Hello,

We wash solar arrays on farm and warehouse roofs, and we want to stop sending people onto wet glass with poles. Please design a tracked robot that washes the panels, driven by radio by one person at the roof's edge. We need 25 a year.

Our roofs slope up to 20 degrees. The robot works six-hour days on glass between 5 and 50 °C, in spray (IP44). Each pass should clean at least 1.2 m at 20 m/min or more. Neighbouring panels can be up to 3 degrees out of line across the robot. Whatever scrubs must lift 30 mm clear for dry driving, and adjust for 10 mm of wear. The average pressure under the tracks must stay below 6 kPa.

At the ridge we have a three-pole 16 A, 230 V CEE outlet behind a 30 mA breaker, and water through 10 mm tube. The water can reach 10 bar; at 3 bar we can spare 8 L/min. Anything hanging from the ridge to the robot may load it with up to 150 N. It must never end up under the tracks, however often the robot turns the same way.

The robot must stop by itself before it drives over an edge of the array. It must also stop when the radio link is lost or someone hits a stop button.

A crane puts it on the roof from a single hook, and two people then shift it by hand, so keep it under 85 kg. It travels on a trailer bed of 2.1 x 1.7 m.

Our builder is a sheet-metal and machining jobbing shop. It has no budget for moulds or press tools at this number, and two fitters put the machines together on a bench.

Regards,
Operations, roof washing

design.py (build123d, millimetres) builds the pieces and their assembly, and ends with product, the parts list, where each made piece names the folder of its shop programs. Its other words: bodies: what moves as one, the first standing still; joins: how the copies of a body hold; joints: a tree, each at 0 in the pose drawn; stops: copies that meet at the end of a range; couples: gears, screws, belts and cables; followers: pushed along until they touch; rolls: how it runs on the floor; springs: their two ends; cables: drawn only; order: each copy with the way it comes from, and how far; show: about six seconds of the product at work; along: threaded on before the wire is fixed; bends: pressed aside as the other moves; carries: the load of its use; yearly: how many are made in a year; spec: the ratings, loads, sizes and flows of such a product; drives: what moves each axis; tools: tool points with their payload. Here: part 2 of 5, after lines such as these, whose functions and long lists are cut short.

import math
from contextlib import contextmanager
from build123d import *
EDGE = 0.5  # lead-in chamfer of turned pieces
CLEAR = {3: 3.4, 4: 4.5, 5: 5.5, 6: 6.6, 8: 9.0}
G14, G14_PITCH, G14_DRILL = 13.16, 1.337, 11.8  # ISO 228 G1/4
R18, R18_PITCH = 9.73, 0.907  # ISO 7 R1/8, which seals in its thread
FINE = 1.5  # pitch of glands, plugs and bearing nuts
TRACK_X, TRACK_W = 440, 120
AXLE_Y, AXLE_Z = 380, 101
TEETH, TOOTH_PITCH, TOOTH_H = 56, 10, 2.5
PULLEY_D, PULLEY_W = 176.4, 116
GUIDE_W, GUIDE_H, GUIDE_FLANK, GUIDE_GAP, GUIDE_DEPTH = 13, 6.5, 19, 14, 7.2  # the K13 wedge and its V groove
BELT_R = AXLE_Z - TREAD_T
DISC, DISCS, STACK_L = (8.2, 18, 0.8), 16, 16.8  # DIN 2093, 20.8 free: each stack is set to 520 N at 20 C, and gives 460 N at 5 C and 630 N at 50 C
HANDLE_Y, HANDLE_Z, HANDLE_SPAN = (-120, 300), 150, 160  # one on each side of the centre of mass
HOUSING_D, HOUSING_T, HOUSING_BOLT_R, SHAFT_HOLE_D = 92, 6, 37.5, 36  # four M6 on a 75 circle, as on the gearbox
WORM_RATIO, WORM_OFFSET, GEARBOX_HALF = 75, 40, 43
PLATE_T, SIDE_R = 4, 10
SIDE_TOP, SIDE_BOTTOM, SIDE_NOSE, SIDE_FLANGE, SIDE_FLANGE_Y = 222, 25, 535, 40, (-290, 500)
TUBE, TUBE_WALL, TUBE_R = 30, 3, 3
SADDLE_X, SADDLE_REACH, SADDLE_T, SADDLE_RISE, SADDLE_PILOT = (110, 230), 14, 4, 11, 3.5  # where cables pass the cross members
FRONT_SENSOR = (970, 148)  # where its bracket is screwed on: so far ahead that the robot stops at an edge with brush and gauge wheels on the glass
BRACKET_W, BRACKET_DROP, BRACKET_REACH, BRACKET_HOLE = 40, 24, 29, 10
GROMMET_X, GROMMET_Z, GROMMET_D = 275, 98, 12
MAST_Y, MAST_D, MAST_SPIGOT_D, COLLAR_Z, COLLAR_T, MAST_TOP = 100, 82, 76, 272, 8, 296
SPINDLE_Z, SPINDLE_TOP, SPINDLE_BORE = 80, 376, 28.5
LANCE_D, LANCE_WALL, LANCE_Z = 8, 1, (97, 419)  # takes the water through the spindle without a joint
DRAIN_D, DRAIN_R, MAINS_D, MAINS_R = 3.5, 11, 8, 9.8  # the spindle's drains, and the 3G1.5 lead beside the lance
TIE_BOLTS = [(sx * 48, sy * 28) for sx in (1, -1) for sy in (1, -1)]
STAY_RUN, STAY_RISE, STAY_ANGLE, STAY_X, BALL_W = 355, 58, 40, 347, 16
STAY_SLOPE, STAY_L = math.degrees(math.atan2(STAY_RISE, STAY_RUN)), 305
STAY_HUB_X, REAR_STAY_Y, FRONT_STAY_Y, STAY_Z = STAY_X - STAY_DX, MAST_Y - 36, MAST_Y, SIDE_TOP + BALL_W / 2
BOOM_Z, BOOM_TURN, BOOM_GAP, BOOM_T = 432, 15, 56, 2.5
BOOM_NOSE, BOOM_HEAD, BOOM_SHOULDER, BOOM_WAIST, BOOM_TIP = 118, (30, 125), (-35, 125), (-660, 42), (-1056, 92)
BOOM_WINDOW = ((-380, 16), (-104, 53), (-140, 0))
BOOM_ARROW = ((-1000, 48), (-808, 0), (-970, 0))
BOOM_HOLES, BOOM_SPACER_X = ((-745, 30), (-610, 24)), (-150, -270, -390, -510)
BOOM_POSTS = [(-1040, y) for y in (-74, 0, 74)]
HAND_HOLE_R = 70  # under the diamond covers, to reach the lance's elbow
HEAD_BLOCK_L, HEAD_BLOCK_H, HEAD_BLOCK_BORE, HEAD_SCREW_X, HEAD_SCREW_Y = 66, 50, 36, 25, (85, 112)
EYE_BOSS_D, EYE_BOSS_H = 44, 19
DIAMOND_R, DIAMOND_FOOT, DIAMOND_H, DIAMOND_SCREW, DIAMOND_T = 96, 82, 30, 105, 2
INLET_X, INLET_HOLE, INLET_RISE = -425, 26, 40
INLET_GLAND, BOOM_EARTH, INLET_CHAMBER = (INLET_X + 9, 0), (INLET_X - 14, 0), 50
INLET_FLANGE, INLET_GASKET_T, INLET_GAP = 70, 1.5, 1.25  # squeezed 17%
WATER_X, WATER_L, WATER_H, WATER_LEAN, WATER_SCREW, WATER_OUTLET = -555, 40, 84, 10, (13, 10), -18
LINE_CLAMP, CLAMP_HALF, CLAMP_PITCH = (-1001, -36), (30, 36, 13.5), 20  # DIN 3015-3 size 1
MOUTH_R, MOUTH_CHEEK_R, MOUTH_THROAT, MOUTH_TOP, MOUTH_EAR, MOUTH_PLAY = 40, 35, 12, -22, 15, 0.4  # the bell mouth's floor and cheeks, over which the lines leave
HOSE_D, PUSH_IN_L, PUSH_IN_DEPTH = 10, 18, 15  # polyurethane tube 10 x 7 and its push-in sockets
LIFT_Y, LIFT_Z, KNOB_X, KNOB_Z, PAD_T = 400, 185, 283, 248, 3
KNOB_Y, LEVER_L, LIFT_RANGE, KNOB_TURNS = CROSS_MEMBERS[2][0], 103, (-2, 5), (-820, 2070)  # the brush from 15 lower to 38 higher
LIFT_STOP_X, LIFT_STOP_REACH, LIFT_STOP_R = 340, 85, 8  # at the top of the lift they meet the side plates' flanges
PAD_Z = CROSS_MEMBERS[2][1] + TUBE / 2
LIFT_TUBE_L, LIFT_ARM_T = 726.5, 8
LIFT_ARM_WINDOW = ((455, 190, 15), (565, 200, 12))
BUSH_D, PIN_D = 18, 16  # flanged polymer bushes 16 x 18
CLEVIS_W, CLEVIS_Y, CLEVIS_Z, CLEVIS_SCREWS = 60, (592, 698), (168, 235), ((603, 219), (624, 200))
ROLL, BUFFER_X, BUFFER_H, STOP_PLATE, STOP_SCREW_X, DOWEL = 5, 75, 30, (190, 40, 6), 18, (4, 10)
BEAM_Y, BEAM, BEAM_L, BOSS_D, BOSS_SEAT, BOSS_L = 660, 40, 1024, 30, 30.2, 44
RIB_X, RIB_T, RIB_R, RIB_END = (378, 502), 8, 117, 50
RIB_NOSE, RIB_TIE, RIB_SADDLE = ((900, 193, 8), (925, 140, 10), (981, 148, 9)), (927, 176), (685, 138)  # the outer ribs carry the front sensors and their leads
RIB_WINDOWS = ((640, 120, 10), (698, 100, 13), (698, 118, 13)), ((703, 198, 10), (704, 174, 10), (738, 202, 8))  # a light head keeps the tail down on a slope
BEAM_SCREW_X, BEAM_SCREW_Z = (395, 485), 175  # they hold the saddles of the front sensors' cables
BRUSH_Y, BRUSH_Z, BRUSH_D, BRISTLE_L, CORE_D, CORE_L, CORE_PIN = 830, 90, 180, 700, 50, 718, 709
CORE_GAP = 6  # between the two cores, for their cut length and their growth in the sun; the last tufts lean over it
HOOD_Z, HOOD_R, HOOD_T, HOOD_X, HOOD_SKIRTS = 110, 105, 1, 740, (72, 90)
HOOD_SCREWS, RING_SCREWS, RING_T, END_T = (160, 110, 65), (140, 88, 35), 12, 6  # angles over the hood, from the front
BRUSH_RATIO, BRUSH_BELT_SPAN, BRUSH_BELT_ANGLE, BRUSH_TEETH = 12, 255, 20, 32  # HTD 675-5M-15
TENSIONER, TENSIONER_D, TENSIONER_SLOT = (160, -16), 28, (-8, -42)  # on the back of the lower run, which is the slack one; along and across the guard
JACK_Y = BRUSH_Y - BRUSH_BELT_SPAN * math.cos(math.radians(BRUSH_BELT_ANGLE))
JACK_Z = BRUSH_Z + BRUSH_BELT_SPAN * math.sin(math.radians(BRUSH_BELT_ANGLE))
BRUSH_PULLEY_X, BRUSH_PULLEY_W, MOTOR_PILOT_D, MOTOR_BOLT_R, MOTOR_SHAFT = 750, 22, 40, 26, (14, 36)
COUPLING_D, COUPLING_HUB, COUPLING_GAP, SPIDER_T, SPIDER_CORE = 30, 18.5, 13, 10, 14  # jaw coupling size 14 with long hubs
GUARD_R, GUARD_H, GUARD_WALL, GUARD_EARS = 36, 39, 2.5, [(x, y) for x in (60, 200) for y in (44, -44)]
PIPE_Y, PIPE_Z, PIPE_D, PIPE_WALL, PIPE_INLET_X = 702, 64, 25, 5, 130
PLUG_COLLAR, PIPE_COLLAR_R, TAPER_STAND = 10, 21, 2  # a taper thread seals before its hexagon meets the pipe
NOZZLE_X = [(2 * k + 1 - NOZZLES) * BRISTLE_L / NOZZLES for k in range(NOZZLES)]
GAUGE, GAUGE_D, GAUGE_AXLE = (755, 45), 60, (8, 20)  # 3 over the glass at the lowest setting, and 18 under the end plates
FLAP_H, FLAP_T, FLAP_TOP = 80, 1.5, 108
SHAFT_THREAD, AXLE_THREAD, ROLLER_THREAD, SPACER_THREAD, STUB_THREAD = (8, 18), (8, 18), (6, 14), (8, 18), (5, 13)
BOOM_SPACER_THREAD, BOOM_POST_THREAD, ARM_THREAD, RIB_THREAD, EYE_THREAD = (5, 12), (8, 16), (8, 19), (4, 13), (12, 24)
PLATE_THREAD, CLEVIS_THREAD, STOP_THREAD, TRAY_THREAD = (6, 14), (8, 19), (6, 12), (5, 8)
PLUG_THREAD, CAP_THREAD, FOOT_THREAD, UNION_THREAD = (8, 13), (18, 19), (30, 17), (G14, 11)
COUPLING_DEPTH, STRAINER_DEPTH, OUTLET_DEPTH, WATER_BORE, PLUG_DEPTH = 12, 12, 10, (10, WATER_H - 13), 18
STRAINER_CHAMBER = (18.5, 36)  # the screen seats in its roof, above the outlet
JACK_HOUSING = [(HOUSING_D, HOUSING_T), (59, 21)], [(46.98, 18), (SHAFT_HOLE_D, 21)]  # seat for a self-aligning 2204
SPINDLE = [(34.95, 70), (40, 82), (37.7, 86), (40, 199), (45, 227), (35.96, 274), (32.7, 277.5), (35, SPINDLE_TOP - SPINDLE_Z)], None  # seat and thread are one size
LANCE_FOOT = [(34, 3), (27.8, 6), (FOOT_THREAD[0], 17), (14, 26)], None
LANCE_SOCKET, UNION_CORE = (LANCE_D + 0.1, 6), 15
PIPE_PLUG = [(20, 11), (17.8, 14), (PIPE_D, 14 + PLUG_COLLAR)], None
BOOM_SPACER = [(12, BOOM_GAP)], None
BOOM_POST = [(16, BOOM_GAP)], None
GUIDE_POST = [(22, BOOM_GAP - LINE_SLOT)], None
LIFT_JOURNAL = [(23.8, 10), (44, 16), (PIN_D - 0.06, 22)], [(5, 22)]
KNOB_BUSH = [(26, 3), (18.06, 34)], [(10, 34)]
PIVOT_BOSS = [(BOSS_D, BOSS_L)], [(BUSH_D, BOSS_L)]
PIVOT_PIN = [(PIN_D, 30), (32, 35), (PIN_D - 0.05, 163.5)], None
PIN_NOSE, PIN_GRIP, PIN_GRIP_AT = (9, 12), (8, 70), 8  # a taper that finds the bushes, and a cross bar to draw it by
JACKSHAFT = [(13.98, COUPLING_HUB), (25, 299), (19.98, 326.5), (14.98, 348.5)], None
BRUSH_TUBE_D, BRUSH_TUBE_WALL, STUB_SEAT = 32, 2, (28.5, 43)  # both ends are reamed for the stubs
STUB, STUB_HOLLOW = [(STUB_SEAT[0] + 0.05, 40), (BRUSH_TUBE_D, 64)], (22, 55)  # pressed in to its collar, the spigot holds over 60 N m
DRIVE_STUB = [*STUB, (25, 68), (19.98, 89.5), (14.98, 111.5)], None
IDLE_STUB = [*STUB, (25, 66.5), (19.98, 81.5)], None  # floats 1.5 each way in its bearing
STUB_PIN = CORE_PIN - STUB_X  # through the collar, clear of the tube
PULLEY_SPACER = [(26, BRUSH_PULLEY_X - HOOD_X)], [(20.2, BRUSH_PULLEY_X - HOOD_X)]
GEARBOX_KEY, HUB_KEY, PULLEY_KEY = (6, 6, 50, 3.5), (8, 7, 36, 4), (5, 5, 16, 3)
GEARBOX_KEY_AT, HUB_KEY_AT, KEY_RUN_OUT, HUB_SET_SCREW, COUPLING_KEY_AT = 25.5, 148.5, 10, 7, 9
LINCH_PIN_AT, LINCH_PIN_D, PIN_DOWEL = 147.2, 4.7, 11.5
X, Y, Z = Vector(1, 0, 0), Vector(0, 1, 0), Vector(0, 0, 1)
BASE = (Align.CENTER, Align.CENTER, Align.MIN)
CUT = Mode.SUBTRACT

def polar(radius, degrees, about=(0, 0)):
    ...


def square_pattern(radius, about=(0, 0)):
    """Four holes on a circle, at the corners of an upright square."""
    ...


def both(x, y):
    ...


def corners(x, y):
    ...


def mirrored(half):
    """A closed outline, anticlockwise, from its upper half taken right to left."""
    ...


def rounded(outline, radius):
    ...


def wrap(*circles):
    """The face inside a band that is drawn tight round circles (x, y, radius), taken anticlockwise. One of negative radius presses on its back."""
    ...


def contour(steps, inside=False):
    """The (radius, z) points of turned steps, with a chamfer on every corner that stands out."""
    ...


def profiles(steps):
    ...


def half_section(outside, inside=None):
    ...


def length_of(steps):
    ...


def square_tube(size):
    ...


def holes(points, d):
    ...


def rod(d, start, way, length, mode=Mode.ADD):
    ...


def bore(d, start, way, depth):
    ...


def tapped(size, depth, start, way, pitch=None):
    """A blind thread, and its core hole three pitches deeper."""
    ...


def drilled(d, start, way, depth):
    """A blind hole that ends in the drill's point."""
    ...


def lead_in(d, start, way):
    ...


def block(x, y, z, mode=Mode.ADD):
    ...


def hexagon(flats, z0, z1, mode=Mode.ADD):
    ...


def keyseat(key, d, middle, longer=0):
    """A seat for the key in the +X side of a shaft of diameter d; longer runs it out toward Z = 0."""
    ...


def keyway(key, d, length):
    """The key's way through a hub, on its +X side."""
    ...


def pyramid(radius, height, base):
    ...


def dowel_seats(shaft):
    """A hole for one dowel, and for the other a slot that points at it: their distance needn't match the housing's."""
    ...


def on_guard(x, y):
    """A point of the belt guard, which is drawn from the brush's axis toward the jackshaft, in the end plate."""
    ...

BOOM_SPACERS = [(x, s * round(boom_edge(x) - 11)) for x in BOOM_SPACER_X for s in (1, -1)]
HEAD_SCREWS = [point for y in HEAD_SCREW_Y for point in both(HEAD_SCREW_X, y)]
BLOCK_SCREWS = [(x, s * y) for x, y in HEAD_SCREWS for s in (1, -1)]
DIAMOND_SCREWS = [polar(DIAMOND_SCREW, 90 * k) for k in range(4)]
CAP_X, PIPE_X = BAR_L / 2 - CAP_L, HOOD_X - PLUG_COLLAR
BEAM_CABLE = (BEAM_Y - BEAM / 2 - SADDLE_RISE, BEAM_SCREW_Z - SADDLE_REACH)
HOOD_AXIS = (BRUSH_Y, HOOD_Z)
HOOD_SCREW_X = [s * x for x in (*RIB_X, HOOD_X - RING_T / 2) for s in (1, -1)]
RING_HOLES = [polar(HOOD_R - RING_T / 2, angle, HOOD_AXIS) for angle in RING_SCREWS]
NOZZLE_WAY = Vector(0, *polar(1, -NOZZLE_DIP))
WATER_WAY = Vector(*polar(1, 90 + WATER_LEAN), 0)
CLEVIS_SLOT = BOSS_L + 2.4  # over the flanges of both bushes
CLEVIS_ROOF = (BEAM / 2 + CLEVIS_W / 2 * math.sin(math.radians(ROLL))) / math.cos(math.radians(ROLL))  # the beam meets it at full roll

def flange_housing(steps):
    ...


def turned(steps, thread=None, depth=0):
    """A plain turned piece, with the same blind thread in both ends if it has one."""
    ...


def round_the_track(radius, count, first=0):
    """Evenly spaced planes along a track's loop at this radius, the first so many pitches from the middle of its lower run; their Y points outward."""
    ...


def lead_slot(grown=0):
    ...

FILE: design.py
def make_lance_foot():
    """The rotary union seals on its underside, outside the spindle. Its two drains also take the pin spanner."""
    length = length_of(LANCE_FOOT)
    with BuildPart() as part:
        revolve(half_section(*profiles(LANCE_FOOT)), Axis.Z)
        bore(UNION_THREAD[0], (0, 0, 0), Z, UNION_THREAD[1])
        bore(G14_DRILL, (0, 0, 0), Z, UNION_CORE)
        bore(LANCE_D - 2 * LANCE_WALL, (0, 0, 0), Z, length)
        bore(LANCE_SOCKET[0], (0, 0, length), -Z, LANCE_SOCKET[1])
        for y in (DRAIN_R, -DRAIN_R):
            bore(DRAIN_D, (0, y, 0), Z, length)
    return part.part


def make_mast_collar():
    ear_x, ear_y, (tie_x, tie_y) = STAY_HUB_X, REAR_STAY_Y - MAST_Y, TIE_BOLTS[0]
    with BuildPart() as part:
        with BuildSketch():
            add(wrap((ear_x, ear_y, 13), (tie_x, tie_y, 13), (0, 0, 51), (-tie_x, tie_y, 13), (-ear_x, ear_y, 13), (0, 0, 51)))
            holes([(0, 0)], MAST_SPIGOT_D + 0.3)
            holes(TIE_BOLTS, CLEAR[8])
            holes(both(ear_x, ear_y), 8)
        extrude(amount=COLLAR_T)
    return part.part


def boom_outline():
    return rounded(mirrored([(BOOM_NOSE, 0), BOOM_HEAD, BOOM_SHOULDER, BOOM_WAIST, BOOM_TIP]), 5)


def make_boom_plate():
    with BuildPart() as part:
        with BuildSketch():
            add(boom_outline())
            add(rounded(mirrored([BOOM_WINDOW[2], BOOM_WINDOW[1], BOOM_WINDOW[0]]), 3), mode=CUT)
            add(rounded(mirrored([BOOM_ARROW[1], BOOM_ARROW[0], BOOM_ARROW[2]]), 2), mode=CUT)
            add(rounded([polar(HAND_HOLE_R, 90 * k) for k in range(4)], 8), mode=CUT)
            for x, d in BOOM_HOLES:
                holes([(x, 0)], d)
            holes([INLET_GLAND], 16.3)
            holes([(INLET_X + x, y) for x, y in corners(INLET_HOLE, INLET_HOLE)], CLEAR[4])
            holes([*BOOM_SPACERS, *DIAMOND_SCREWS, BOOM_EARTH, *((WATER_X + x, y) for x, y in both(*WATER_SCREW))], CLEAR[5])
            holes([*BLOCK_SCREWS, LINE_CLAMP], CLEAR[6])
            holes(BOOM_POSTS, CLEAR[8])
        extrude(amount=BOOM_T)
    return part.part


def make_inlet_gasket():
    with BuildPart() as part:
        with BuildSketch():
            RectangleRounded(INLET_FLANGE, INLET_FLANGE, 7)
            holes([(0, 0)], INLET_CHAMBER)
            holes(corners(INLET_HOLE, INLET_HOLE), CLEAR[4])
        extrude(amount=INLET_GASKET_T)
    return part.part


def boom_block_threads():
    """Threads for the boom plates in a block that stands on Z = 0, its far end at the boom's edge."""
    screws = [*((PLATE_THREAD, point) for point in HEAD_SCREWS), (BOOM_SPACER_THREAD, (0, DIAMOND_SCREW))]
    return [(*size, (x, s * BOOM_GAP / 2, HEAD_BLOCK_H - BOOM_HEAD[1] + y), -s * Y) for s in (1, -1) for size, (x, y) in screws]


def make_head_block():
    with BuildPart() as part:
        with BuildSketch():
            RectangleRounded(HEAD_BLOCK_L, BOOM_GAP, 2)
            holes([(0, 0)], HEAD_BLOCK_BORE)
        extrude(amount=HEAD_BLOCK_H)
        lead_in(HEAD_BLOCK_BORE, (0, 0, HEAD_BLOCK_H), -Z)
        bore(6, (0, 0, HEAD_BLOCK_H / 2), -X, HEAD_BLOCK_L)
        for entry in boom_block_threads():
            tapped(*entry)
    return part.part


def make_eye_block():
    with BuildPart() as part:
        with BuildSketch():
            RectangleRounded(HEAD_BLOCK_L, BOOM_GAP, 2)
        extrude(amount=HEAD_BLOCK_H)
        rod(EYE_BOSS_D, (0, 0, HEAD_BLOCK_H), Z, EYE_BOSS_H)
        tapped(*EYE_THREAD, (0, 0, HEAD_BLOCK_H + EYE_BOSS_H), -Z)
        for entry in boom_block_threads():
            tapped(*entry)
    return part.part


def make_water_block():
    """The water comes down from the coupling into the strainer's screen, and leaves the chamber round it toward the mast."""
    x, y = WATER_L / 2, WATER_H / 2
    slant = x * math.tan(math.radians(WATER_LEAN))
    with BuildPart() as part:
        extrude(rounded([(-x, -y), (x, -y), (x, y + slant), (-x, y - slant)], 2), amount=BOOM_GAP, dir=Z)
        middle = BOOM_GAP / 2
        tapped(G14, COUPLING_DEPTH, (0, y, middle), -WATER_WAY, G14_PITCH)
        tapped(20, STRAINER_DEPTH, (0, -y, middle), Y, FINE)
        for d, depth in (STRAINER_CHAMBER, WATER_BORE):
            drilled(d, (0, -y, middle), Y, depth)
        bore(G14, (x, WATER_OUTLET, middle), -X, OUTLET_DEPTH)
        drilled(G14_DRILL, (x, WATER_OUTLET, middle), -X, x)
        for point in both(*WATER_SCREW):
            tapped(*BOOM_SPACER_THREAD, (*point, 0), Z)
            tapped(*BOOM_SPACER_THREAD, (*point, BOOM_GAP), -Z)
    return part.part


def make_boom_spacer():
    return turned(BOOM_SPACER, *BOOM_SPACER_THREAD)


def make_boom_post():
    return turned(BOOM_POST, *BOOM_POST_THREAD)


def make_guide_post():
    return turned(GUIDE_POST, *BOOM_POST_THREAD)


def make_bell_mouth():
    """Sits on the two lower posts at the boom's tip, open at the top for laying the lines in; its tail carries the line clamp"""
    (clamp_x, clamp_y), (length, width, height), half = LINE_CLAMP, CLAMP_HALF, BOOM_GAP / 2
    tip, back, floor = BOOM_TIP[0], clamp_x - length / 2, clamp_y - (CLAMP_PITCH + HOSE_D) / 2
    side, (post_x, post_y) = MOUTH_THROAT / 2, BOOM_POSTS[1]
    flare = tip + math.floor(math.sqrt(MOUTH_CHEEK_R**2 - (MOUTH_CHEEK_R + side + 1 - half) ** 2))
    with BuildPart() as part:
        block((tip, back), (-BOOM_TIP[1], MOUTH_TOP), (-half, half - MOUTH_PLAY))
        extrude(Plane.XY.offset(side) * wrap((post_x, post_y, MOUTH_EAR), (post_x, MOUTH_TOP, MOUTH_EAR)), amount=half - MOUTH_PLAY - side, dir=Z)
        with BuildSketch(Plane.XZ):
            with Locations((tip, 0)):
                Rectangle(flare - tip, BOOM_GAP, align=(Align.MIN, Align.CENTER))
                Rectangle(back - tip, MOUTH_THROAT, align=(Align.MIN, Align.CENTER))
            holes([(flare, s * (side + MOUTH_CHEEK_R)) for s in (1, -1)], 2 * MOUTH_CHEEK_R)
        extrude(amount=BOOM_TIP[1], both=True, mode=CUT)
        with BuildSketch(Plane.XY.offset(-half)):
            with Locations((back, floor - MOUTH_R)):
                Circle(MOUTH_R)
                Rectangle(MOUTH_R, MOUTH_R, align=(Align.MAX, Align.MIN), mode=Mode.INTERSECT)
        extrude(amount=BOOM_GAP - MOUTH_PLAY)
        block((back, back + length), (clamp_y - width / 2, clamp_y + width / 2), (-half, -height))
        extrude(boom_outline(), amount=half, both=True, mode=Mode.INTERSECT)
        for point, d in ((BOOM_POSTS[0], BOOM_POST[0][0][0] + MOUTH_PLAY), (BOOM_POSTS[1], GUIDE_POST[0][0][0] + MOUTH_PLAY), (LINE_CLAMP, CLEAR[6])):
            bore(d, (*point, -half), Z, BOOM_GAP)
    return part.part


def diamond_flange():
    with BuildSketch() as sketch:
        RegularPolygon(DIAMOND_R, 4)
        with PolarLocations(DIAMOND_SCREW - 6, 4):
            SlotCenterToCenter(12, 12)
        holes(DIAMOND_SCREWS, CLEAR[5])
    return sketch.sketch


def make_diamond_cover():
    with BuildPart() as part:
        extrude(diamond_flange(), amount=DIAMOND_T)
        add(pyramid(DIAMOND_FOOT, DIAMOND_H, DIAMOND_T))
        add(pyramid(DIAMOND_FOOT - 2, DIAMOND_H - 1, 0), mode=CUT)
    return part.part


def make_diamond_bezel():
    """Clamps the cover's thin flange all round."""
    with BuildPart() as part:
        with BuildSketch():
            add(diamond_flange())
            RegularPolygon(DIAMOND_FOOT + 0.6, 4, mode=CUT)
        extrude(amount=DIAMOND_T)
    return part.part


# ---------------------------------------------------------------- lift frame and brush head

def make_lift_tube():
    with BuildPart() as part:
        extrude(Plane.YZ * square_tube(TUBE), amount=LIFT_TUBE_L / 2, both=True)
    return part.part


def make_lift_journal():
    return turned(LIFT_JOURNAL)


def make_lift_arm():
    (_, high), (nose, low) = CLEVIS_SCREWS
    with BuildPart() as part:
        with BuildSketch():
            add(wrap((LIFT_Y, LIFT_Z, 31), (nose, low - 8, 12), (nose, high, 12)))
            add(wrap(*LIFT_ARM_WINDOW), mode=CUT)
            with Locations((LIFT_Y, LIFT_Z)):
                RectangleRounded(TUBE + 0.3, TUBE + 0.3, TUBE_R, mode=CUT)
            holes(CLEVIS_SCREWS, CLEAR[8])
        extrude(amount=LIFT_ARM_T)
    return part.part


def make_lift_stop():
    turn = math.radians(LIFT_RANGE[1])
    rise = (SIDE_TOP - PLATE_T - LIFT_Z - LIFT_STOP_R - LIFT_STOP_REACH * math.sin(turn)) / math.cos(turn)
    with BuildPart() as part:
        with BuildSketch():
            add(wrap((0, 0, 28), (LIFT_STOP_REACH, rise, LIFT_STOP_R)))
            RectangleRounded(TUBE + 0.3, TUBE + 0.3, TUBE_R, mode=CUT)
        extrude(amount=LIFT_ARM_T)
    return part.part


LEVER_HOLE = KNOB_Y - LIFT_Y - TUBE / 2


def make_lift_lever():
    with BuildPart() as part:
        extrude(Plane.YZ * square_tube(TUBE), amount=LEVER_L, dir=X)
        bore(BUSH_D, (LEVER_HOLE, 0, -TUBE / 2), Z, TUBE)
    return part.part


def make_knob_bush():
    return turned(KNOB_BUSH)


def make_wear_pad():
    with BuildPart() as part:
        with BuildSketch():
            RectangleRounded(50, 24, 4)
        extrude(amount=PAD_T)
    return part.part


def make_clevis():
    """Drawn about the middle of the levelling pivot, which runs along Y."""
    (back, front), (low, high), side = [y - BEAM_Y for y in CLEVIS_Y], [z - LIFT_Z for z in CLEVIS_Z], CLEVIS_W / 2
    with BuildPart() as part:
        block((-side, side), (back, front), (low, high))
        block((-side, side), (-CLEVIS_SLOT / 2, CLEVIS_SLOT / 2), (low, CLEVIS_ROOF), CUT)
        bore(PIN_D, (0, back, 0), Y, front - back)
        lead_in(PIN_D, (0, back, 0), Y)
        drilled(DOWEL[0], (0, back, PIN_DOWEL), Y, DOWEL[1])  # a dowel keeps the pin from turning
        for s in (1, -1):
            tapped(*STOP_THREAD, (s * STOP_SCREW_X, 0, high), -Z)
            for y, z in CLEVIS_SCREWS:
                tapped(*CLEVIS_THREAD, (s * side, y - BEAM_Y, z - LIFT_Z), -s * X)
    return part.part


def make_stop_plate():
    with BuildPart() as part:
        with BuildSketch():
            SlotOverall(*STOP_PLATE[:2])
            holes([*both(STOP_SCREW_X, 0), (-BUFFER_X, 0)], CLEAR[6])
            holes([(BUFFER_X, 0)], 6)
        extrude(amount=STOP_PLATE[2])
    return part.part


def make_pivot_boss():
    return turned(PIVOT_BOSS)


def pivot_pin_profiles():
    (tip, nose), (shank_d, length) = PIN_NOSE, PIVOT_PIN[0][-1]
    return [*contour(PIVOT_PIN[0])[:-2], (shank_d / 2, length - nose), (tip / 2, length - EDGE), (tip / 2 - EDGE, length)], None


def make_pivot_pin():
    with BuildPart() as part:
        revolve(half_section(*pivot_pin_profiles()), Axis.Z)
        bore(LINCH_PIN_D, (-PIN_D, 0, LINCH_PIN_AT), X, 2 * PIN_D)
        bore(PIN_GRIP[0], (-PIN_D, 0, PIN_GRIP_AT), X, 2 * PIN_D)
        bore(DOWEL[0] + 0.2, (PIN_DOWEL, 0, 0), Z, PIVOT_PIN[0][1][1])
    return part.part


def make_beam():
    with BuildPart() as part:
        extrude(Plane.YZ * square_tube(BEAM), amount=BEAM_L / 2, both=True)
        bore(BOSS_SEAT, (0, -BEAM / 2, 0), Y, BEAM)
        for x in BEAM_SCREW_X:
            for s in (1, -1):
                bore(SADDLE_PILOT, (s * x, 0, BEAM_SCREW_Z - LIFT_Z), -Y, BEAM)
    return part.part


def rib(outer):
    """An inner rib can take the gearmotor; an outer one reaches over the hood to a front sensor."""
    skin = HOOD_R + HOOD_T
    with BuildPart() as part:
        with BuildSketch():
            with Locations(HOOD_AXIS):
                Circle(RIB_R)
                Polygon((0, 0), polar(2 * RIB_R, RIB_END), polar(2 * RIB_R, 120), align=None, mode=Mode.INTERSECT)
            add(wrap((PIPE_Y, PIPE_Z, PIPE_COLLAR_R), (810, 210, 14), (JACK_Y, JACK_Z, 37)))
            if outer:
                add(wrap(*RIB_NOSE))
                holes([(FRONT_SENSOR[0] + s * BRACKET_HOLE, FRONT_SENSOR[1]) for s in (1, -1)], 5)
                holes([RIB_TIE], CLEAR[5])
                holes([RIB_SADDLE], SADDLE_PILOT)
            else:
                holes(square_pattern(MOTOR_BOLT_R, (JACK_Y, JACK_Z)), CLEAR[5])
            with Locations(HOOD_AXIS):
                Circle(skin, mode=CUT)
                Rectangle(2 * skin, HOOD_Z, align=(Align.CENTER, Align.MAX), mode=CUT)
            with Locations((BEAM_Y, LIFT_Z)):
                RectangleRounded(BEAM + 0.3, BEAM + 0.3, TUBE_R, mode=CUT)
            holes([(JACK_Y, JACK_Z)], MOTOR_PILOT_D + 0.3)
            holes([(PIPE_Y, PIPE_Z)], PIPE_D + 0.5)
            for window in RIB_WINDOWS:
                add(wrap(*window), mode=CUT)
            holes([BEAM_CABLE], GROMMET_D)
        extrude(amount=RIB_T)
        bore(5, (PIPE_Y, PIPE_Z, RIB_T / 2), -Y, PIPE_COLLAR_R)
        for angle in HOOD_SCREWS:
            tapped(*RIB_THREAD, (*polar(skin - EDGE, angle, HOOD_AXIS), RIB_T / 2), Vector(*polar(1, angle)))
    return part.part


def make_rib():
    return rib(outer=False)


def make_outer_rib():
    return rib(outer=True)


def make_hood():
    """Drawn about the axis of its roll."""
    skin = HOOD_R + HOOD_T
    with BuildPart() as part:
        with BuildSketch(Plane.YZ):
            Circle(skin)
            Circle(HOOD_R, mode=CUT)
            Rectangle(2 * skin, skin, align=(Align.CENTER, Align.MAX), mode=CUT)
            for s, bottom in zip((-1, 1), HOOD_SKIRTS):
                with Locations((s * (HOOD_R + HOOD_T / 2), 0)):
                    Rectangle(HOOD_T, HOOD_Z - bottom, align=(Align.CENTER, Align.MAX))
        extrude(amount=HOOD_X, both=True)
        for x in HOOD_SCREW_X:
            for angle in HOOD_SCREWS:
                bore(CLEAR[4], (x, *polar(HOOD_R - 1, angle)), Vector(0, *polar(1, angle)), HOOD_T + 2)
    return part.part


def make_hood_ring():
    with BuildPart() as part:
        with BuildSketch():
            with Locations(HOOD_AXIS):
                Circle(HOOD_R)
                Circle(HOOD_R - RING_T, mode=CUT)
                Rectangle(2 * HOOD_R, HOOD_R, align=(Align.CENTER, Align.MAX), mode=CUT)
            holes(RING_HOLES, 5)
        extrude(amount=RING_T)
        for angle in HOOD_SCREWS:
            bore(4, (*polar(HOOD_R, angle, HOOD_AXIS), RING_T / 2), -Vector(*polar(1, angle)), RING_T + 1)
    return part.part


END_OUTLINE = ((PIPE_Y, PIPE_Z, PIPE_COLLAR_R), (*GAUGE, 12), (BRUSH_Y, BRUSH_Z, 52), (915, 95, 22), (*HOOD_AXIS, HOOD_R + 2))

def end_plate_holes(*shafts):
    holes(RING_HOLES, CLEAR[5])
    holes([(PIPE_Y, PIPE_Z)], CLEAR[8])
    holes(shafts, SHAFT_HOLE_D)
    holes([GAUGE, *(point for shaft in shafts for point in square_pattern(HOUSING_BOLT_R, shaft))], 6)
    for shaft in shafts:
        dowel_seats(shaft)


def make_idle_end_plate():
    with BuildPart() as part:
        with BuildSketch():
            add(wrap(*END_OUTLINE))
            end_plate_holes((BRUSH_Y, BRUSH_Z))
        extrude(amount=END_T)
    return part.part


def make_drive_end_plate():
    with BuildPart() as part:
        with BuildSketch():
            add(wrap(*END_OUTLINE, (JACK_Y, JACK_Z, 48)))
            end_plate_holes((BRUSH_Y, BRUSH_Z), (JACK_Y, JACK_Z))
            holes([on_guard(*ear) for ear in GUARD_EARS], 4)
            add(wrap(*((*on_guard(TENSIONER[0], y), CLEAR[8] / 2) for y in TENSIONER_SLOT)), mode=CUT)
        extrude(amount=END_T)
    return part.part


def make_belt_guard():
    with BuildPart() as part:
        with BuildSketch():
            SlotCenterPoint((BRUSH_BELT_SPAN / 2, 0), (0, 0), 2 * GUARD_R)
        extrude(amount=GUARD_H)
        fillet(part.edges().group_by(Axis.Z)[-1], 4)
        with BuildSketch():
            for x, y in GUARD_EARS[::2]:
                with Locations((x, 0)):
                    SlotCenterToCenter(2 * y, 14, rotation=90)
            holes(GUARD_EARS, CLEAR[4])
        extrude(amount=4)
        with BuildSketch():
            SlotCenterPoint((BRUSH_BELT_SPAN / 2, 0), (0, 0), 2 * (GUARD_R - GUARD_WALL))
        extrude(amount=GUARD_H - GUARD_WALL, mode=CUT)
        with Locations((0, 0), (BRUSH_BELT_SPAN, 0)), PolarLocations(HOUSING_BOLT_R, 4, 45 - BRUSH_BELT_ANGLE):
            Cylinder(3.4, 1.5, align=BASE, mode=CUT)  # room for the tips of the housings' screws
    return part.part


PIPE_PORTS = [*((x, NOZZLE_WAY) for x in NOZZLE_X), (PIPE_INLET_X, -Y)]


def make_spray_pipe():
    """Its ports are Rp1/8 to ISO 7, with over four full turns in the wall."""
    with BuildPart() as part:
        with BuildSketch(Plane.YZ):
            Circle(PIPE_D / 2)
            Circle(PIPE_D / 2 - PIPE_WALL, mode=CUT)
        extrude(amount=PIPE_X, both=True)
        for s in (1, -1):
            tapped(PIPE_PLUG[0][0][0], PLUG_DEPTH, (s * PIPE_X, 0, 0), -s * X, FINE)
        for x, way in PIPE_PORTS:
            bore(R18, (x, 0, 0), way, PIPE_D)
    return part.part


def make_pipe_plug():
    """Set into the pipe for good with thread sealant; the end plate's screw goes into its blind thread."""
    with BuildPart() as part:
        revolve(half_section(*profiles(PIPE_PLUG)), Axis.Z)
        tapped(*PLUG_THREAD, (0, 0, length_of(PIPE_PLUG)), -Z)
    return part.part


def make_splash_flap():
    with BuildPart() as part:
        with BuildSketch():
            RectangleRounded(2 * (HOOD_X - 2), FLAP_H, 5)
        extrude(amount=FLAP_T)
    return part.part


def make_brush_tube():
    with BuildPart() as part:
        with BuildSketch(Plane.YZ):
            Circle(BRUSH_TUBE_D / 2)
            Circle(BRUSH_TUBE_D / 2 - BRUSH_TUBE_WALL, mode=CUT)
        extrude(amount=BRISTLE_L, both=True)
        for s in (1, -1):
            bore(STUB_SEAT[0], (s * BRISTLE_L, 0, 0), -s * X, STUB_SEAT[1])
            lead_in(STUB_SEAT[0], (s * BRISTLE_L, 0, 0), -s * X)
    return part.part


def pulley_key_at(steps):
    return length_of(steps) - 3 - PULLEY_KEY[2] / 2


def make_pulley_spacer():
    return turned(PULLEY_SPACER)


def make_idle_stub():
    with BuildPart() as part:
        revolve(half_section(*profiles(IDLE_STUB)), Axis.Z)
        bore(STUB_HOLLOW[0], (0, 0, 0), Z, STUB_HOLLOW[1])
        bore(6, (-20, 0, STUB_PIN), X, 40)
        tapped(*SHAFT_THREAD, (0, 0, length_of(IDLE_STUB)), -Z)
    return part.part


def make_drive_stub():
    with BuildPart() as part:
        revolve(half_section(*profiles(DRIVE_STUB)), Axis.Z)
        bore(STUB_HOLLOW[0], (0, 0, 0), Z, STUB_HOLLOW[1])
        bore(6, (-20, 0, STUB_PIN), X, 40)
        tapped(*STUB_THREAD, (0, 0, length_of(DRIVE_STUB)), -Z)
        keyseat(PULLEY_KEY, 15, pulley_key_at(DRIVE_STUB))
    return part.part


def make_jackshaft():
    with BuildPart() as part:
        revolve(half_section(*profiles(JACKSHAFT)), Axis.Z)
        tapped(*STUB_THREAD, (0, 0, length_of(JACKSHAFT)), -Z)
        keyseat(PULLEY_KEY, MOTOR_SHAFT[0], COUPLING_KEY_AT, KEY_RUN_OUT)
        keyseat(PULLEY_KEY, 15, pulley_key_at(JACKSHAFT))
    return part.part


def make_jackshaft_housing():
    return flange_housing(JACK_HOUSING)


# ---------------------------------------------------------------- standard parts

CAP_HEAD = {3: 5.5, 4: 7, 5: 8.5, 6: 10, 8: 13}
BUTTON_HEAD = {4: 7.6, 5: 9.5, 6: 10.5, 8: 14}
SERRATED_FLANGE = {6: 13.6, 8: 17.8}
SOCKET = {3: 2.5, 4: 3, 5: 4, 6: 5, 8: 6}
FLATS = {5: 8, 6: 10, 8: 13, 10: 16, 18: 24}
NUT_H = {5: 4.7, 6: 5.2, 8: 6.8, 10: 8.4}
LOCK_NUT_H = {5: 6.2, 6: 7, 8: 9.2}
WASHER = {6: (6.4, 12, 1.6), 16: (17, 30, 3)}
LARGE_WASHER = {5: (5.3, 20, 1.5), 8: (8.4, 24, 2)}
HEAVY_WASHER = (8.4, 23, 4)
BEARING = {6001: (12, 17, 28, 8), 6004: (20, 27, 42, 12), 6008: (40, 49, 68, 15), 2204: (20, 28, 47, 18)}  # bore, over the inner ring, outside, width


def shank(d, length):
    tip = min(0.12 * d, 0.6)
    return [(d / 2 - tip, -length), (d / 2, tip - length), (d / 2, 0)]


def make_cap_screw(d, length):
    r = CAP_HEAD[d] / 2
    with BuildPart() as part:
        revolve(half_section([*shank(d, length), (r, 0), (r, 0.9 * d), (0.9 * r, d)]), Axis.Z)
        hexagon(SOCKET[d], 0.45 * d, d, CUT)
    return part.part


def make_button_screw(d, length):
    r, top = BUTTON_HEAD[d] / 2, 0.55 * d
    with BuildPart() as part:
        revolve(half_section([*shank(d, length), (r, 0), (r, 0.15 * top), (0.8 * r, 0.6 * top), (0.45 * r, top)]), Axis.Z)
        hexagon(0.62 * d, 0.4 * top, top, CUT)
    return part.part


def make_serrated_screw(d, length):
    """Button head with a flange whose teeth bite through the coat."""
    with BuildPart() as part:
        add(make_button_screw(d, length))
        rod(SERRATED_FLANGE[d], (0, 0, 0), Z, 0.2 * d)
    return part.part


def make_shoulder_screw():
    """ISO 7379; its shoulder stands on Z = 0."""
    d, length = GAUGE_AXLE
    with BuildPart() as part:
        revolve(half_section([*shank(6, 11), (d / 2 - 0.01, 0), (d / 2 - 0.01, length), (6.5, length), (6.5, length + 5.5)]), Axis.Z)
        hexagon(4, length + 2.5, length + 5.5, CUT)
    return part.part


def make_wing_screw(d, length):
    with BuildPart() as part:
        revolve(half_section([*shank(d, length), (d + 0.5, 0), (d - 1, 8)]), Axis.Z)
        with BuildSketch(Plane.XZ):
            add(rounded([(-4, 1), (4, 1), (18, 10), (13, 18), (0, 6), (-13, 18), (-18, 10)], 2))
        extrude(amount=1.2, both=True)
    return part.part


def make_hex_bolt(d, length):
    with BuildPart() as part:
        revolve(half_section(shank(d, length)), Axis.Z)
        hexagon(FLATS[d], 0, 0.66 * d)
    return part.part


def make_set_screw(d, length):
    with BuildPart() as part:
        revolve(half_section(shank(d, length)), Axis.Z)
        hexagon(d / 2, -0.5 * d, 0, CUT)
    return part.part


def make_tapping_screw(d, length):
    with BuildPart() as part:
        revolve(half_section([(0.1 * d, -length), (d / 2, 0.8 * d - length), (d / 2, 0), (0.95 * d, 0), (0.95 * d, 0.45 * d), (0.62 * d, 0.83 * d)]), Axis.Z)
        block((-0.4 * d, 0.4 * d), (-0.4, 0.4), (0.4 * d, d), CUT)
        block((-0.4, 0.4), (-0.4 * d, 0.4 * d), (0.4 * d, d), CUT)
    return part.part


def make_nut(d, height):
    with BuildPart() as part:
        hexagon(FLATS[d], 0, height)
        bore(d, (0, 0, 0), Z, height)
    return part.part


def make_lock_nut(d):
    with BuildPart() as part:
        hexagon(FLATS[d], 0, NUT_H[d])
        rod(0.9 * FLATS[d], (0, 0, 0), Z, LOCK_NUT_H[d])
        bore(d, (0, 0, 0), Z, LOCK_NUT_H[d])
    return part.part


def make_ring(inside, outside, height, base=0):
    with BuildPart() as part:
        rod(outside, (0, 0, base), Z, height)
        bore(inside, (0, 0, base), Z, height)
    return part.part


def make_inner_ring(size):
    bore_d, over, _, width = BEARING[size]
    with BuildPart() as part:
        revolve(half_section([(over / 2, 0), (over / 2, width)], contour([(bore_d, width)], inside=True)), Axis.Z)
    return part.part


def make_outer_ring(size):
    """With its balls and seals, which stand back from the faces."""
    _, over, outside, width = BEARING[size]
    seal, rim = over / 2 + 0.05, outside / 2 - 2.5
    with BuildPart() as part:
        revolve(half_section(contour([(outside, width)]), [(rim, 0), (rim, 0.3), (seal, 0.3), (seal, width - 0.3), (rim, width - 0.3), (rim, width)]), Axis.Z)
    return part.part


def make_key(key):
    with BuildPart() as part:
        with BuildSketch():
            SlotOverall(key[2], key[0])
        extrude(amount=key[1])
    return part.part


def make_dowel(d, length):
    return turned(([(d, length)], None))


def make_spring_pin(d, length):
    return turned(([(d + 0.06, length)], [(0.6 * d, length)]))


def make_disc_stack():
    """Discs in series, as set; both ends bear with their rims."""
    (inside, outside), thickness, pitch, land = (d / 2 for d in DISC[:2]), DISC[2], STACK_L / DISCS, 0.4
    cone, pairs = pitch - thickness, [2 * k * pitch for k in range(DISCS // 2)]
    rims = [point for z in pairs for point in ((outside, z + thickness), (inside + land, z + pitch), (outside, z + pitch + cone))]
    bores = [point for z in pairs for point in ((outside - land, z), (inside, z + cone), (inside, z + pitch + thickness))]
    with BuildPart() as part:
        revolve(half_section([(outside, 0), *rims, (outside, STACK_L)], [*bores, (outside - land, STACK_L)]), Axis.Z)
    return part.part


def make_o_ring(inside, cord):
    with BuildPart() as part:
        Torus((inside + cord) / 2, cord / 2)
    return part.part


def make_bush(length):
    """Flanged polymer bush; its flange stands on Z = 0."""
    with BuildPart() as part:
        rod(24, (0, 0, 0), Z, 1)
        rod(BUSH_D + 0.06, (0, 0, 1), -Z, length)
        bore(PIN_D + 0.04, (0, 0, 1), -Z, length)
    return part.part


def make_bearing_nut(d, outside, height):
    with BuildPart() as part:
        revolve(half_section([(outside / 2 - 4, 0), (outside / 2, 2), (outside / 2, height)], [(d / 2, 0), (d / 2, height)]), Axis.Z)
        with PolarLocations(outside / 2, 4):
            Box(5, 6, height, align=BASE, mode=CUT)
    return part.part


def make_gland(d):
    flats, cap, top = {12: (15, 16.8, 22), 16: (19, 21.3, 25), 20: (24, 26.5, 29)}[d]
    with BuildPart() as part:
        revolve(half_section([(d / 2, -8), (d / 2, 0), (d / 2 - 0.5, 0), (d / 2 - 0.5, 5.5), (cap / 2, 5.5), (cap / 2, top - 5), (d / 2, top)]), Axis.Z)
        hexagon(flats, 0, 3.5)
        bore(d - 7, (0, 0, -8), Z, top + 8)
    return part.part


def make_gland_nut(d):
    with BuildPart() as part:
        hexagon({12: 17, 16: 22, 20: 26}[d], 0, 5)
        bore(d, (0, 0, 0), Z, 5)
    return part.part


def make_grommet(wall):
    with BuildPart() as part:
        revolve(half_section([(GROMMET_D / 2, -wall - 2), (7, -wall), (GROMMET_D / 2, -wall), (GROMMET_D / 2, 0), (8, 0), (8, 2)], [(3, -wall - 2), (3, 2)]), Axis.Z)
    return part.part


def make_slot_grommet():
    """Lines the spindle's slot; drawn from the spindle's lower end."""
    with BuildPart() as part:
        extrude(lead_slot(0.1), amount=20)
        extrude(lead_slot(-1.2), amount=20, mode=CUT)
        rod(SPINDLE[0][0][0] + 1.5, (0, 0, 0), Z, 100, Mode.INTERSECT)
        bore(SPINDLE_BORE - 0.5, (0, 0, 0), Z, 100)
    return part.part


def make_spindle_cap():
    """It is stretched over the spindle's top, and grips lance and lead."""
    with BuildPart() as part:
        revolve(half_section([(19.5, -9), (19.5, 1), (17.5, 3)], [(17.3, -9), (17.3, 0), (LANCE_D / 2 - 0.2, 0), (LANCE_D / 2 - 0.2, 3)]), Axis.Z)
        bore(MAINS_D - 0.4, (MAINS_R, 0, 0), Z, 3)
    return part.part


def make_cable_saddle():
    """Its screw is at the origin; its tie closes round a cable that runs along Y."""
    eye = (-SADDLE_REACH, -2.5, SADDLE_RISE)
    with BuildPart() as part:
        block((-SADDLE_REACH - 6, 7), (-7, 7), (0, SADDLE_T))
        rod(15.4, eye, Y, 5)
        bore(13, eye, Y, 5)
        bore(4.5, (0, 0, 0), Z, SADDLE_T)
    return part.part


def make_eye_bolt():
    """DIN 580 M12."""
    with BuildPart() as part:
        revolve(half_section([*shank(12, 20.5), (15, 0), (15, 4), (10, 10)]), Axis.Z)
        with Locations((0, 0, 28)):
            Torus(21, 6, rotation=(90, 0, 0))
    return part.part


def make_linch_pin():
    with BuildPart() as part:
        rod(4.5, (0, 0, PIN_D / 2), -Z, 24)
        block((-4, 4), (-2.2, 2.2), (PIN_D / 2, 19))
        with Locations((0, 0, 28)):
            Torus(12, 1.2, rotation=(90, 0, 0))
    return part.part


ROD_END_WAY = X.rotate(Axis.Y, -STAY_SLOPE)


def make_rod_end():
    """The ball's bore stands along Z; the shank leaves along X and rises at the stay's slope."""
    normal = ROD_END_WAY.cross(Y)
    with BuildPart() as part:
        rod(24, normal * -4.5, normal, 9)
        rod(8, ROD_END_WAY * 8, ROD_END_WAY, 34)
        rod(13, (0, 0, -BALL_W / 2), Z, BALL_W)
        bore(8.05, (0, 0, -BALL_W / 2), Z, BALL_W)
    return part.part


def make_handle():
    half, height, bend = HANDLE_SPAN / 2, 38, 18
    with BuildPart() as part:
        with BuildLine(Plane.XZ) as path:
            FilletPolyline((-half, 0), (-half, height), (half, height), (half, 0), radius=bend)
        with BuildSketch():
            with Locations((-half, 0)):
                Circle(6)
        sweep(path=path.line)
        for x in (half, -half):
            bore(6, (x, 0, 0), Z, 14)
    return part.part


def make_star_knob():
    stud = KNOB_Z - PAD_Z - PAD_T
    with BuildPart() as part:
        with BuildSketch(Plane.XY.offset(8)):
            Circle(21)
            with PolarLocations(24, 6):
                Circle(7, mode=CUT)
        extrude(amount=13)
        revolve(half_section([(1, -stud), (5, 2 - stud), (5, 0), (9, 0), (9, 8)]), Axis.Z)
    return part.part


def make_buffer():
    with BuildPart() as part:
        rod(25, (0, 0, 0), -Z, BUFFER_H)
        bore(6, (0, 0, 0), -Z, 8)
    return part.part


def make_gauge_wheel():
    r, width = GAUGE_D / 2, GAUGE_AXLE[1]
    side = [(8, 0.2), (8, 3), (r - 8, 3), (r - 8, 1), (r - 3, 1), (r, 5)]
    with BuildPart() as part:
        revolve(half_section([*side, *((x, width - z) for x, z in reversed(side))]), Axis.Z)
        bore(GAUGE_AXLE[0] + 0.15, (0, 0, 0), Z, width)
    return part.part


def make_square_cap():
    plug = BEAM / 2 - TUBE_WALL + 0.3
    with BuildPart() as part:
        with BuildSketch():
            RectangleRounded(BEAM, BEAM, TUBE_R)
        extrude(amount=3)
        block((-plug, plug), (-plug, plug), (-12, 0))
        block((2 - plug, plug - 2), (2 - plug, plug - 2), (-12, 0), CUT)
    return part.part


# ---------------------------------------------------------------- bought drives

def belt_guide():
    """The K13 wedge, all round the inside of the belt."""
    land, slope = PULLEY_D / 2, math.tan(math.radians(GUIDE_FLANK))
    wedge = [(land - depth, TRACK_W / 2 + s * (GUIDE_W / 2 - depth * slope)) for depth, s in ((-1, 1), (GUIDE_H, 1), (GUIDE_H, -1), (-1, -1))]
    with BuildPart() as part:
        for s in (1, -1):
            face = Face(Wire.make_polygon([(s * AXLE_Y, -s * r, z) for r, z in wedge]))
            revolve(face, Axis((s * AXLE_Y, 0, 0), Z), 180)
            extrude(face, amount=2 * AXLE_Y, dir=-s * X)
    return part.part


def make_track_belt():
    land, count = PULLEY_D / 2, TEETH + 4 * AXLE_Y // TOOTH_PITCH
    pitch_r = TEETH * TOOTH_PITCH / (2 * math.pi)
    root = land - pitch_r
    tooth = ((3.6, root), (2.4, root - TOOTH_H), (-2.4, root - TOOTH_H), (-3.6, root))
    toothed = Wire.make_polygon([(spot * Pos(*corner)).position for spot in round_the_track(pitch_r, count) for corner in tooth])
    with BuildPart() as part:
        extrude(Face(wrap((-AXLE_Y, 0, BELT_R), (AXLE_Y, 0, BELT_R)).outer_wire(), [toothed]), amount=TRACK_W, dir=Z)
        add(belt_guide(), clean=False)
    return part.part


# The track's gearbox is drawn about the output axis (X), the worm above it along Y, and the motor and brake along Z
MOTOR_Y, MOTOR_L, MOTOR_BOLT, BRAKE_L, BRAKE_BOLT_R = 62, 100, 31, 35, 27
BRAKE_BOLTS = [polar(BRAKE_BOLT_R, 90 + 120 * k) for k in range(3)]
ROTOR_D, ROTOR_BORE, ROTOR_KEY, BRAKE_HUB_L = 11, 11.03, (4, 4, 12, 2.5), 15  # worm and brake hub slide onto DIN 6885 keys
WORM_KEY_AT, BRAKE_KEY_AT, WORM_SETBACK, WORM_BORE_L = -13, MOTOR_L + 8, 2, 24  # from the motor's flange
WORM_BEARING_D, WORM_BEARING_W, WORM_BEARING_Y = 35, 10, 45


def make_gearbox():
    with BuildPart() as part:
        with BuildSketch(Plane.YZ):
            with Locations((0, 10)):
                RectangleRounded(100, 120, 14)
        extrude(amount=35, both=True)
        rod(88, (-GEARBOX_HALF, 0, 0), X, 2 * GEARBOX_HALF)
        rod(SHAFT_HOLE_D - 0.3, (-GEARBOX_HALF - 2, 0, 0), X, 2 * GEARBOX_HALF + 4)
        block((-38, 38), (50, MOTOR_Y), (WORM_OFFSET - 38, WORM_OFFSET + 38))
        bore(30.1, (-50, 0, 0), X, 100)
        bore(62, (-12, 0, 0), X, 24)
        bore(22, (0, -40, WORM_OFFSET), Y, MOTOR_Y + 40)
        bore(WORM_BEARING_D + 0.1, (0, WORM_BEARING_Y + 0.1, WORM_OFFSET), -Y, WORM_BEARING_W + 0.2)
        for s in (1, -1):
            for y, z in square_pattern(HOUSING_BOLT_R):
                bore(6, (s * GEARBOX_HALF, y, z), -s * X, 13)
        for x, z in corners(MOTOR_BOLT, MOTOR_BOLT):
            bore(5, (x, MOTOR_Y, WORM_OFFSET + z), -Y, 11)
    return part.part


def make_worm_wheel():
    """Drawn along Z from the inner end of its hollow shaft."""
    length = 2 * GEARBOX_HALF + 6
    with BuildPart() as part:
        rod(30, (0, 0, 0), Z, length)
        rod(58, (0, 0, length / 2 - 11.9), Z, 23.8)
        bore(20.03, (0, 0, 0), Z, length)
        keyway(GEARBOX_KEY, 20, length)
    return part.part


def make_worm():
    """Drawn along Z from the mouth of its keyed bore."""
    with BuildPart() as part:
        rod(21.9, (0, 0, 0), Z, MOTOR_Y + 39.9 - WORM_SETBACK)
        rod(WORM_BEARING_D, (0, 0, MOTOR_Y - WORM_SETBACK - WORM_BEARING_Y), Z, WORM_BEARING_W)
        bore(ROTOR_BORE, (0, 0, 0), Z, WORM_BORE_L)
        lead_in(ROTOR_BORE, (0, 0, 0), Z)
        keyway(ROTOR_KEY, ROTOR_D, WORM_BORE_L)
    return part.part


def make_track_motor():
    """Drawn along Z from its flange; the socket is on its +X side."""
    with BuildPart() as part:
        with BuildSketch():
            RectangleRounded(76, 76, 5)
            holes(corners(MOTOR_BOLT, MOTOR_BOLT), CLEAR[5])
        extrude(amount=8)
        rod(72, (0, 0, 0), Z, MOTOR_L)
        rod(20, (30, 0, MOTOR_L - 20), X, 18)
        bore(42, (0, 0, 14), Z, MOTOR_L - 34)
        bore(11.1, (0, 0, 0), Z, MOTOR_L)
        for x, y in BRAKE_BOLTS:
            bore(4, (x, y, MOTOR_L), -Z, 9)
    return part.part


def make_track_rotor():
    with BuildPart() as part:
        rod(ROTOR_D, (0, 0, -23), Z, 23 + MOTOR_L + BRAKE_HUB_L)
        rod(41, (0, 0, 14.1), Z, MOTOR_L - 34.2)
        for middle in (WORM_KEY_AT, BRAKE_KEY_AT):
            keyseat(ROTOR_KEY, ROTOR_D, middle)
    return part.part


def make_brake():
    with BuildPart() as part:
        rod(64, (0, 0, 0), Z, BRAKE_L)
        bore(45, (0, 0, 3), Z, 7.2)
        bore(18.2, (0, 0, 0), Z, 20)
        for x, y in BRAKE_BOLTS:
            bore(CLEAR[4], (x, y, 0), Z, BRAKE_L)
    return part.part


def make_brake_disc():
    """Its hub floats on the key, and the brake's two faces locate it."""
    with BuildPart() as part:
        rod(44, (0, 0, 3.1), Z, 7)
        rod(18, (0, 0, 1), Z, BRAKE_HUB_L - 1)
        bore(ROTOR_BORE, (0, 0, 0), Z, BRAKE_HUB_L)
        lead_in(ROTOR_BORE, (0, 0, 1), Z)
        keyway(ROTOR_KEY, ROTOR_D, BRAKE_HUB_L)
    return part.part


# The brush's gearbox and motor are drawn along Z, the output toward +Z
PLANETARY_L, BRUSH_MOTOR_L, BRUSH_MOTOR_BOLT, MOTOR_KEY_AT = 72, 110, 26, MOTOR_SHAFT[1] - COUPLING_KEY_AT


def make_planetary_housing():
    with BuildPart() as part:
        revolve(half_section([(31, -PLANETARY_L), (31, 0), (MOTOR_PILOT_D / 2, 0), (MOTOR_PILOT_D / 2, 3)]), Axis.Z)
        block((-31, 31), (-31, 31), (-PLANETARY_L, 12 - PLANETARY_L))
        bore(14.1, (0, 0, 3), -Z, PLANETARY_L + 3)
        bore(44.2, (0, 0, -20), -Z, 30.2)
        for x, y in square_pattern(MOTOR_BOLT_R):
            bore(5, (x, y, 0), -Z, 10)
        for x, y in corners(BRUSH_MOTOR_BOLT, BRUSH_MOTOR_BOLT):
            bore(4, (x, y, -PLANETARY_L), Z, 10)
    return part.part


def make_planet_carrier():
    with BuildPart() as part:
        rod(44, (0, 0, -20.1), -Z, 30)
        rod(MOTOR_SHAFT[0], (0, 0, -21), Z, 21 + MOTOR_SHAFT[1])
        bore(14.2, (0, 0, -50.1), Z, 20)
        keyseat(PULLEY_KEY, MOTOR_SHAFT[0], MOTOR_KEY_AT)
    return part.part


def make_sun_gear():
    with BuildPart() as part:
        rod(14, (0, 0, 2 - PLANETARY_L), Z, PLANETARY_L - 33)
        bore(8, (0, 0, -PLANETARY_L), Z, 22)
    return part.part


def make_brush_motor():
    with BuildPart() as part:
        with BuildSketch():
            RectangleRounded(62, 62, 4)
            holes(corners(BRUSH_MOTOR_BOLT, BRUSH_MOTOR_BOLT), CLEAR[4])
        extrude(amount=-6)
        rod(60, (0, 0, 0), -Z, BRUSH_MOTOR_L)
        rod(20, (24, 0, 20 - BRUSH_MOTOR_L), X, 18)
        bore(34, (0, 0, -14), -Z, BRUSH_MOTOR_L - 40)
        bore(8.1, (0, 0, 0), -Z, BRUSH_MOTOR_L - 10)
    return part.part


def make_brush_rotor():
    with BuildPart() as part:
        rod(8, (0, 0, 20), -Z, BRUSH_MOTOR_L + 8)
        rod(33, (0, 0, -14.1), -Z, BRUSH_MOTOR_L - 40.2)
    return part.part


def jaws(*angles):
    """Eighths of the coupling's ring, between which the spider's arms lie."""
    with BuildSketch() as sketch:
        for angle in angles:
            Polygon((0, 0), polar(COUPLING_D, angle - 22.5), polar(COUPLING_D, angle + 22.5), align=None)
        Circle(COUPLING_D / 2, mode=Mode.INTERSECT)
        Circle(SPIDER_CORE / 2 + EDGE, mode=CUT)
    return sketch.sketch


def make_coupling_hub():
    """The shaft's end lies flush at Z = 0, and the jaws stand below it."""
    with BuildPart() as part:
        rod(COUPLING_D, (0, 0, 0), Z, COUPLING_HUB)
        extrude(jaws(45, 225), amount=(COUPLING_GAP + SPIDER_T) / 2, dir=-Z)
        bore(MOTOR_SHAFT[0], (0, 0, 0), Z, COUPLING_HUB)
        lead_in(MOTOR_SHAFT[0], (0, 0, COUPLING_HUB), -Z)
        keyway(PULLEY_KEY, MOTOR_SHAFT[0], COUPLING_HUB)
        bore(4, (0, 0, COUPLING_KEY_AT), X, COUPLING_D)
    return part.part


def make_coupling_spider():
    with BuildPart() as part:
        with BuildSketch():
            Circle(COUPLING_D / 2)
            add(jaws(45, 135, 225, 315), mode=CUT)
            Circle(SPIDER_CORE / 2 - 3, mode=CUT)
        extrude(amount=SPIDER_T / 2, both=True)
    return part.part


BRUSH_PULLEY_R, BELT_BACK = 24.9, 1.7  # 32 teeth of 5M


def make_brush_pulley(flanged):
    with BuildPart() as part:
        with BuildSketch():
            Circle(BRUSH_PULLEY_R)
            with PolarLocations(BRUSH_PULLEY_R - 0.6, BRUSH_TEETH):
                Circle(1.6, mode=CUT)
        extrude(amount=BRUSH_PULLEY_W)
        for z in (0, BRUSH_PULLEY_W - 2.5) if flanged else ():
            rod(56, (0, 0, z), Z, 2.5)
        bore(15, (0, 0, 0), Z, BRUSH_PULLEY_W)
        keyway(PULLEY_KEY, 15, BRUSH_PULLEY_W)
    return part.part


def make_brush_belt():
    loop = lambda out: wrap((0, 0, BRUSH_PULLEY_R + out), (*TENSIONER, out - BELT_BACK - TENSIONER_D / 2), (BRUSH_BELT_SPAN, 0, BRUSH_PULLEY_R + out))
    with BuildPart() as part:
        with BuildSketch():
            add(loop(BELT_BACK))
            add(loop(0), mode=CUT)
        extrude(amount=7.5, both=True)
    return part.part


def make_tensioner_hub():
    with BuildPart() as part:
        revolve(half_section([(10, 0), (10, 5.9), (6, 5.9), (6, 24.1), (8, 24.1), (8, 26)]), Axis.Z)
        bore(8, (0, 0, 0), Z, 15)
    return part.part


def make_tensioner_roller():
    return make_ring(12.1, TENSIONER_D, 18, 6)


def make_brush_segment():
    """Twelve spiral rows of tufts on a plastic core, drawn along Z from the middle of the roller. The pin at its outer end drives and locates it."""
    rows, root, tip = 12, CORE_D / 2 + 1, BRUSH_D / 2
    star = [point for k in range(rows) for point in (polar(root, 360 * k / rows - 15), polar(tip, 360 * k / rows - 5), polar(tip, 360 * k / rows + 5))]
    with BuildPart() as part:
        add(Solid.extrude_linear_with_rotation(Face(Wire.make_polygon(star)), (0, 0, 0), (0, 0, BRISTLE_L), 90))
        rod(CORE_D, (0, 0, BRISTLE_L), Z, CORE_L - BRISTLE_L)
        bore(BRUSH_TUBE_D + 0.2, (0, 0, 0), Z, CORE_L)
        bore(CORE_D, (0, 0, 0), Z, CORE_GAP / 2)
        bore(6.2, (-CORE_D, 0, CORE_PIN), X, 2 * CORE_D)
    return part.part


# ---------------------------------------------------------------- bought water parts

def push_in(start, way, tube=HOSE_D):
    """The socket that grips and seals the hose."""
    rod(tube + 6, start, way, PUSH_IN_L)
    bore(tube + 0.1, Vector(start) + way * PUSH_IN_L, -way, PUSH_IN_DEPTH)


def make_nozzle():
    """Drawn from the pipe's surface."""
    with BuildPart() as part:
        revolve(half_section([(R18 / 2, -PIPE_WALL), (R18 / 2, 14), (3, 16)]), Axis.Z)
        hexagon(12, TAPER_STAND, 8)
        revolve(half_section([(2.5, -PIPE_WALL), (2.5, 11), (0.55, 13), (0.55, 16)]), Axis.Z, mode=CUT)
    return part.part


def make_pipe_fitting():
    """Drawn from the pipe's surface."""
    with BuildPart() as part:
        rod(R18, (0, 0, TAPER_STAND), -Z, PIPE_WALL + TAPER_STAND)
        hexagon(17, TAPER_STAND, 6)
        push_in((0, 0, 6), Z)
        bore(6, (0, 0, -PIPE_WALL), Z, 29)
    return part.part


ELBOW_LEG = 8  # from its corner to the foot of each socket


def make_elbow():
    """The lance comes from below, the hose from +X."""
    with BuildPart() as part:
        block((-7, ELBOW_LEG), (-7, 7), (-ELBOW_LEG, 7))
        push_in((0, 0, -ELBOW_LEG), -Z, LANCE_D - 0.15)
        push_in((ELBOW_LEG, 0, 0), X)
        bore(6, (0, 0, 3), -Z, 20)
        bore(6.5, (0, 0, 0), X, 20)
    return part.part


def make_hose_fitting():
    with BuildPart() as part:
        rod(G14, (0, 0, 0), -Z, 8)
        hexagon(17, 0, 6)
        push_in((0, 0, 6), Z)
        bore(6.5, (0, 0, -8), Z, 32)
    return part.part


def make_coupling_nipple():
    with BuildPart() as part:
        revolve(half_section([(G14 / 2, -10), (G14 / 2, 0), (12, 0), (12, 18), (15, 18), (15, 36), (7, 36), (7, 56)]), Axis.Z)
        hexagon(24, 0, 10)
        bore(7, (0, 0, -10), Z, 66)
    return part.part


def make_coupling():
    with BuildPart() as part:
        revolve(half_section([(15, 0), (17, 3), (17, 20), (15, 22), (15, 40), (13, 42), (11, 58)], [(7, 0), (7, 21), (5.1, 21), (5.1, 58)]), Axis.Z)
    return part.part


def make_strainer():
    """Its screen tube seats in the drill's cone of the chamber."""
    chamber, depth = STRAINER_CHAMBER
    seat = lambda r: (r, -depth - 0.6 * (chamber / 2 - r))
    with BuildPart() as part:
        revolve(half_section([seat(7), (7, -10), (10, -10), (10, 0), (18, 0), (18, 52), (13, 60)], [seat(5.5), (5.5, 4), (15, 4), (15, 50), (0, 50), (0, 60)]), Axis.Z)
        block((-8, 8), (-3.5, 3.5), (3 - depth, -13), CUT)
    return part.part


def make_line_clamp():
    """One half; the pair squeezes hose and mains cable by 0.4."""
    length, width, height = CLAMP_HALF
    with BuildPart() as part:
        Box(length, width, height, align=BASE)
        for y in (CLAMP_PITCH / 2, -CLAMP_PITCH / 2):
            bore(HOSE_D - 0.4, (-length / 2, y, height), X, length)
        bore(CLEAR[6], (0, 0, 0), Z, height)
    return part.part


def make_clamp_plate():
    with BuildPart() as part:
        with BuildSketch():
            RectangleRounded(*CLAMP_HALF[:2], 2)
            holes([(0, 0)], 6)
        extrude(amount=5)
    return part.part
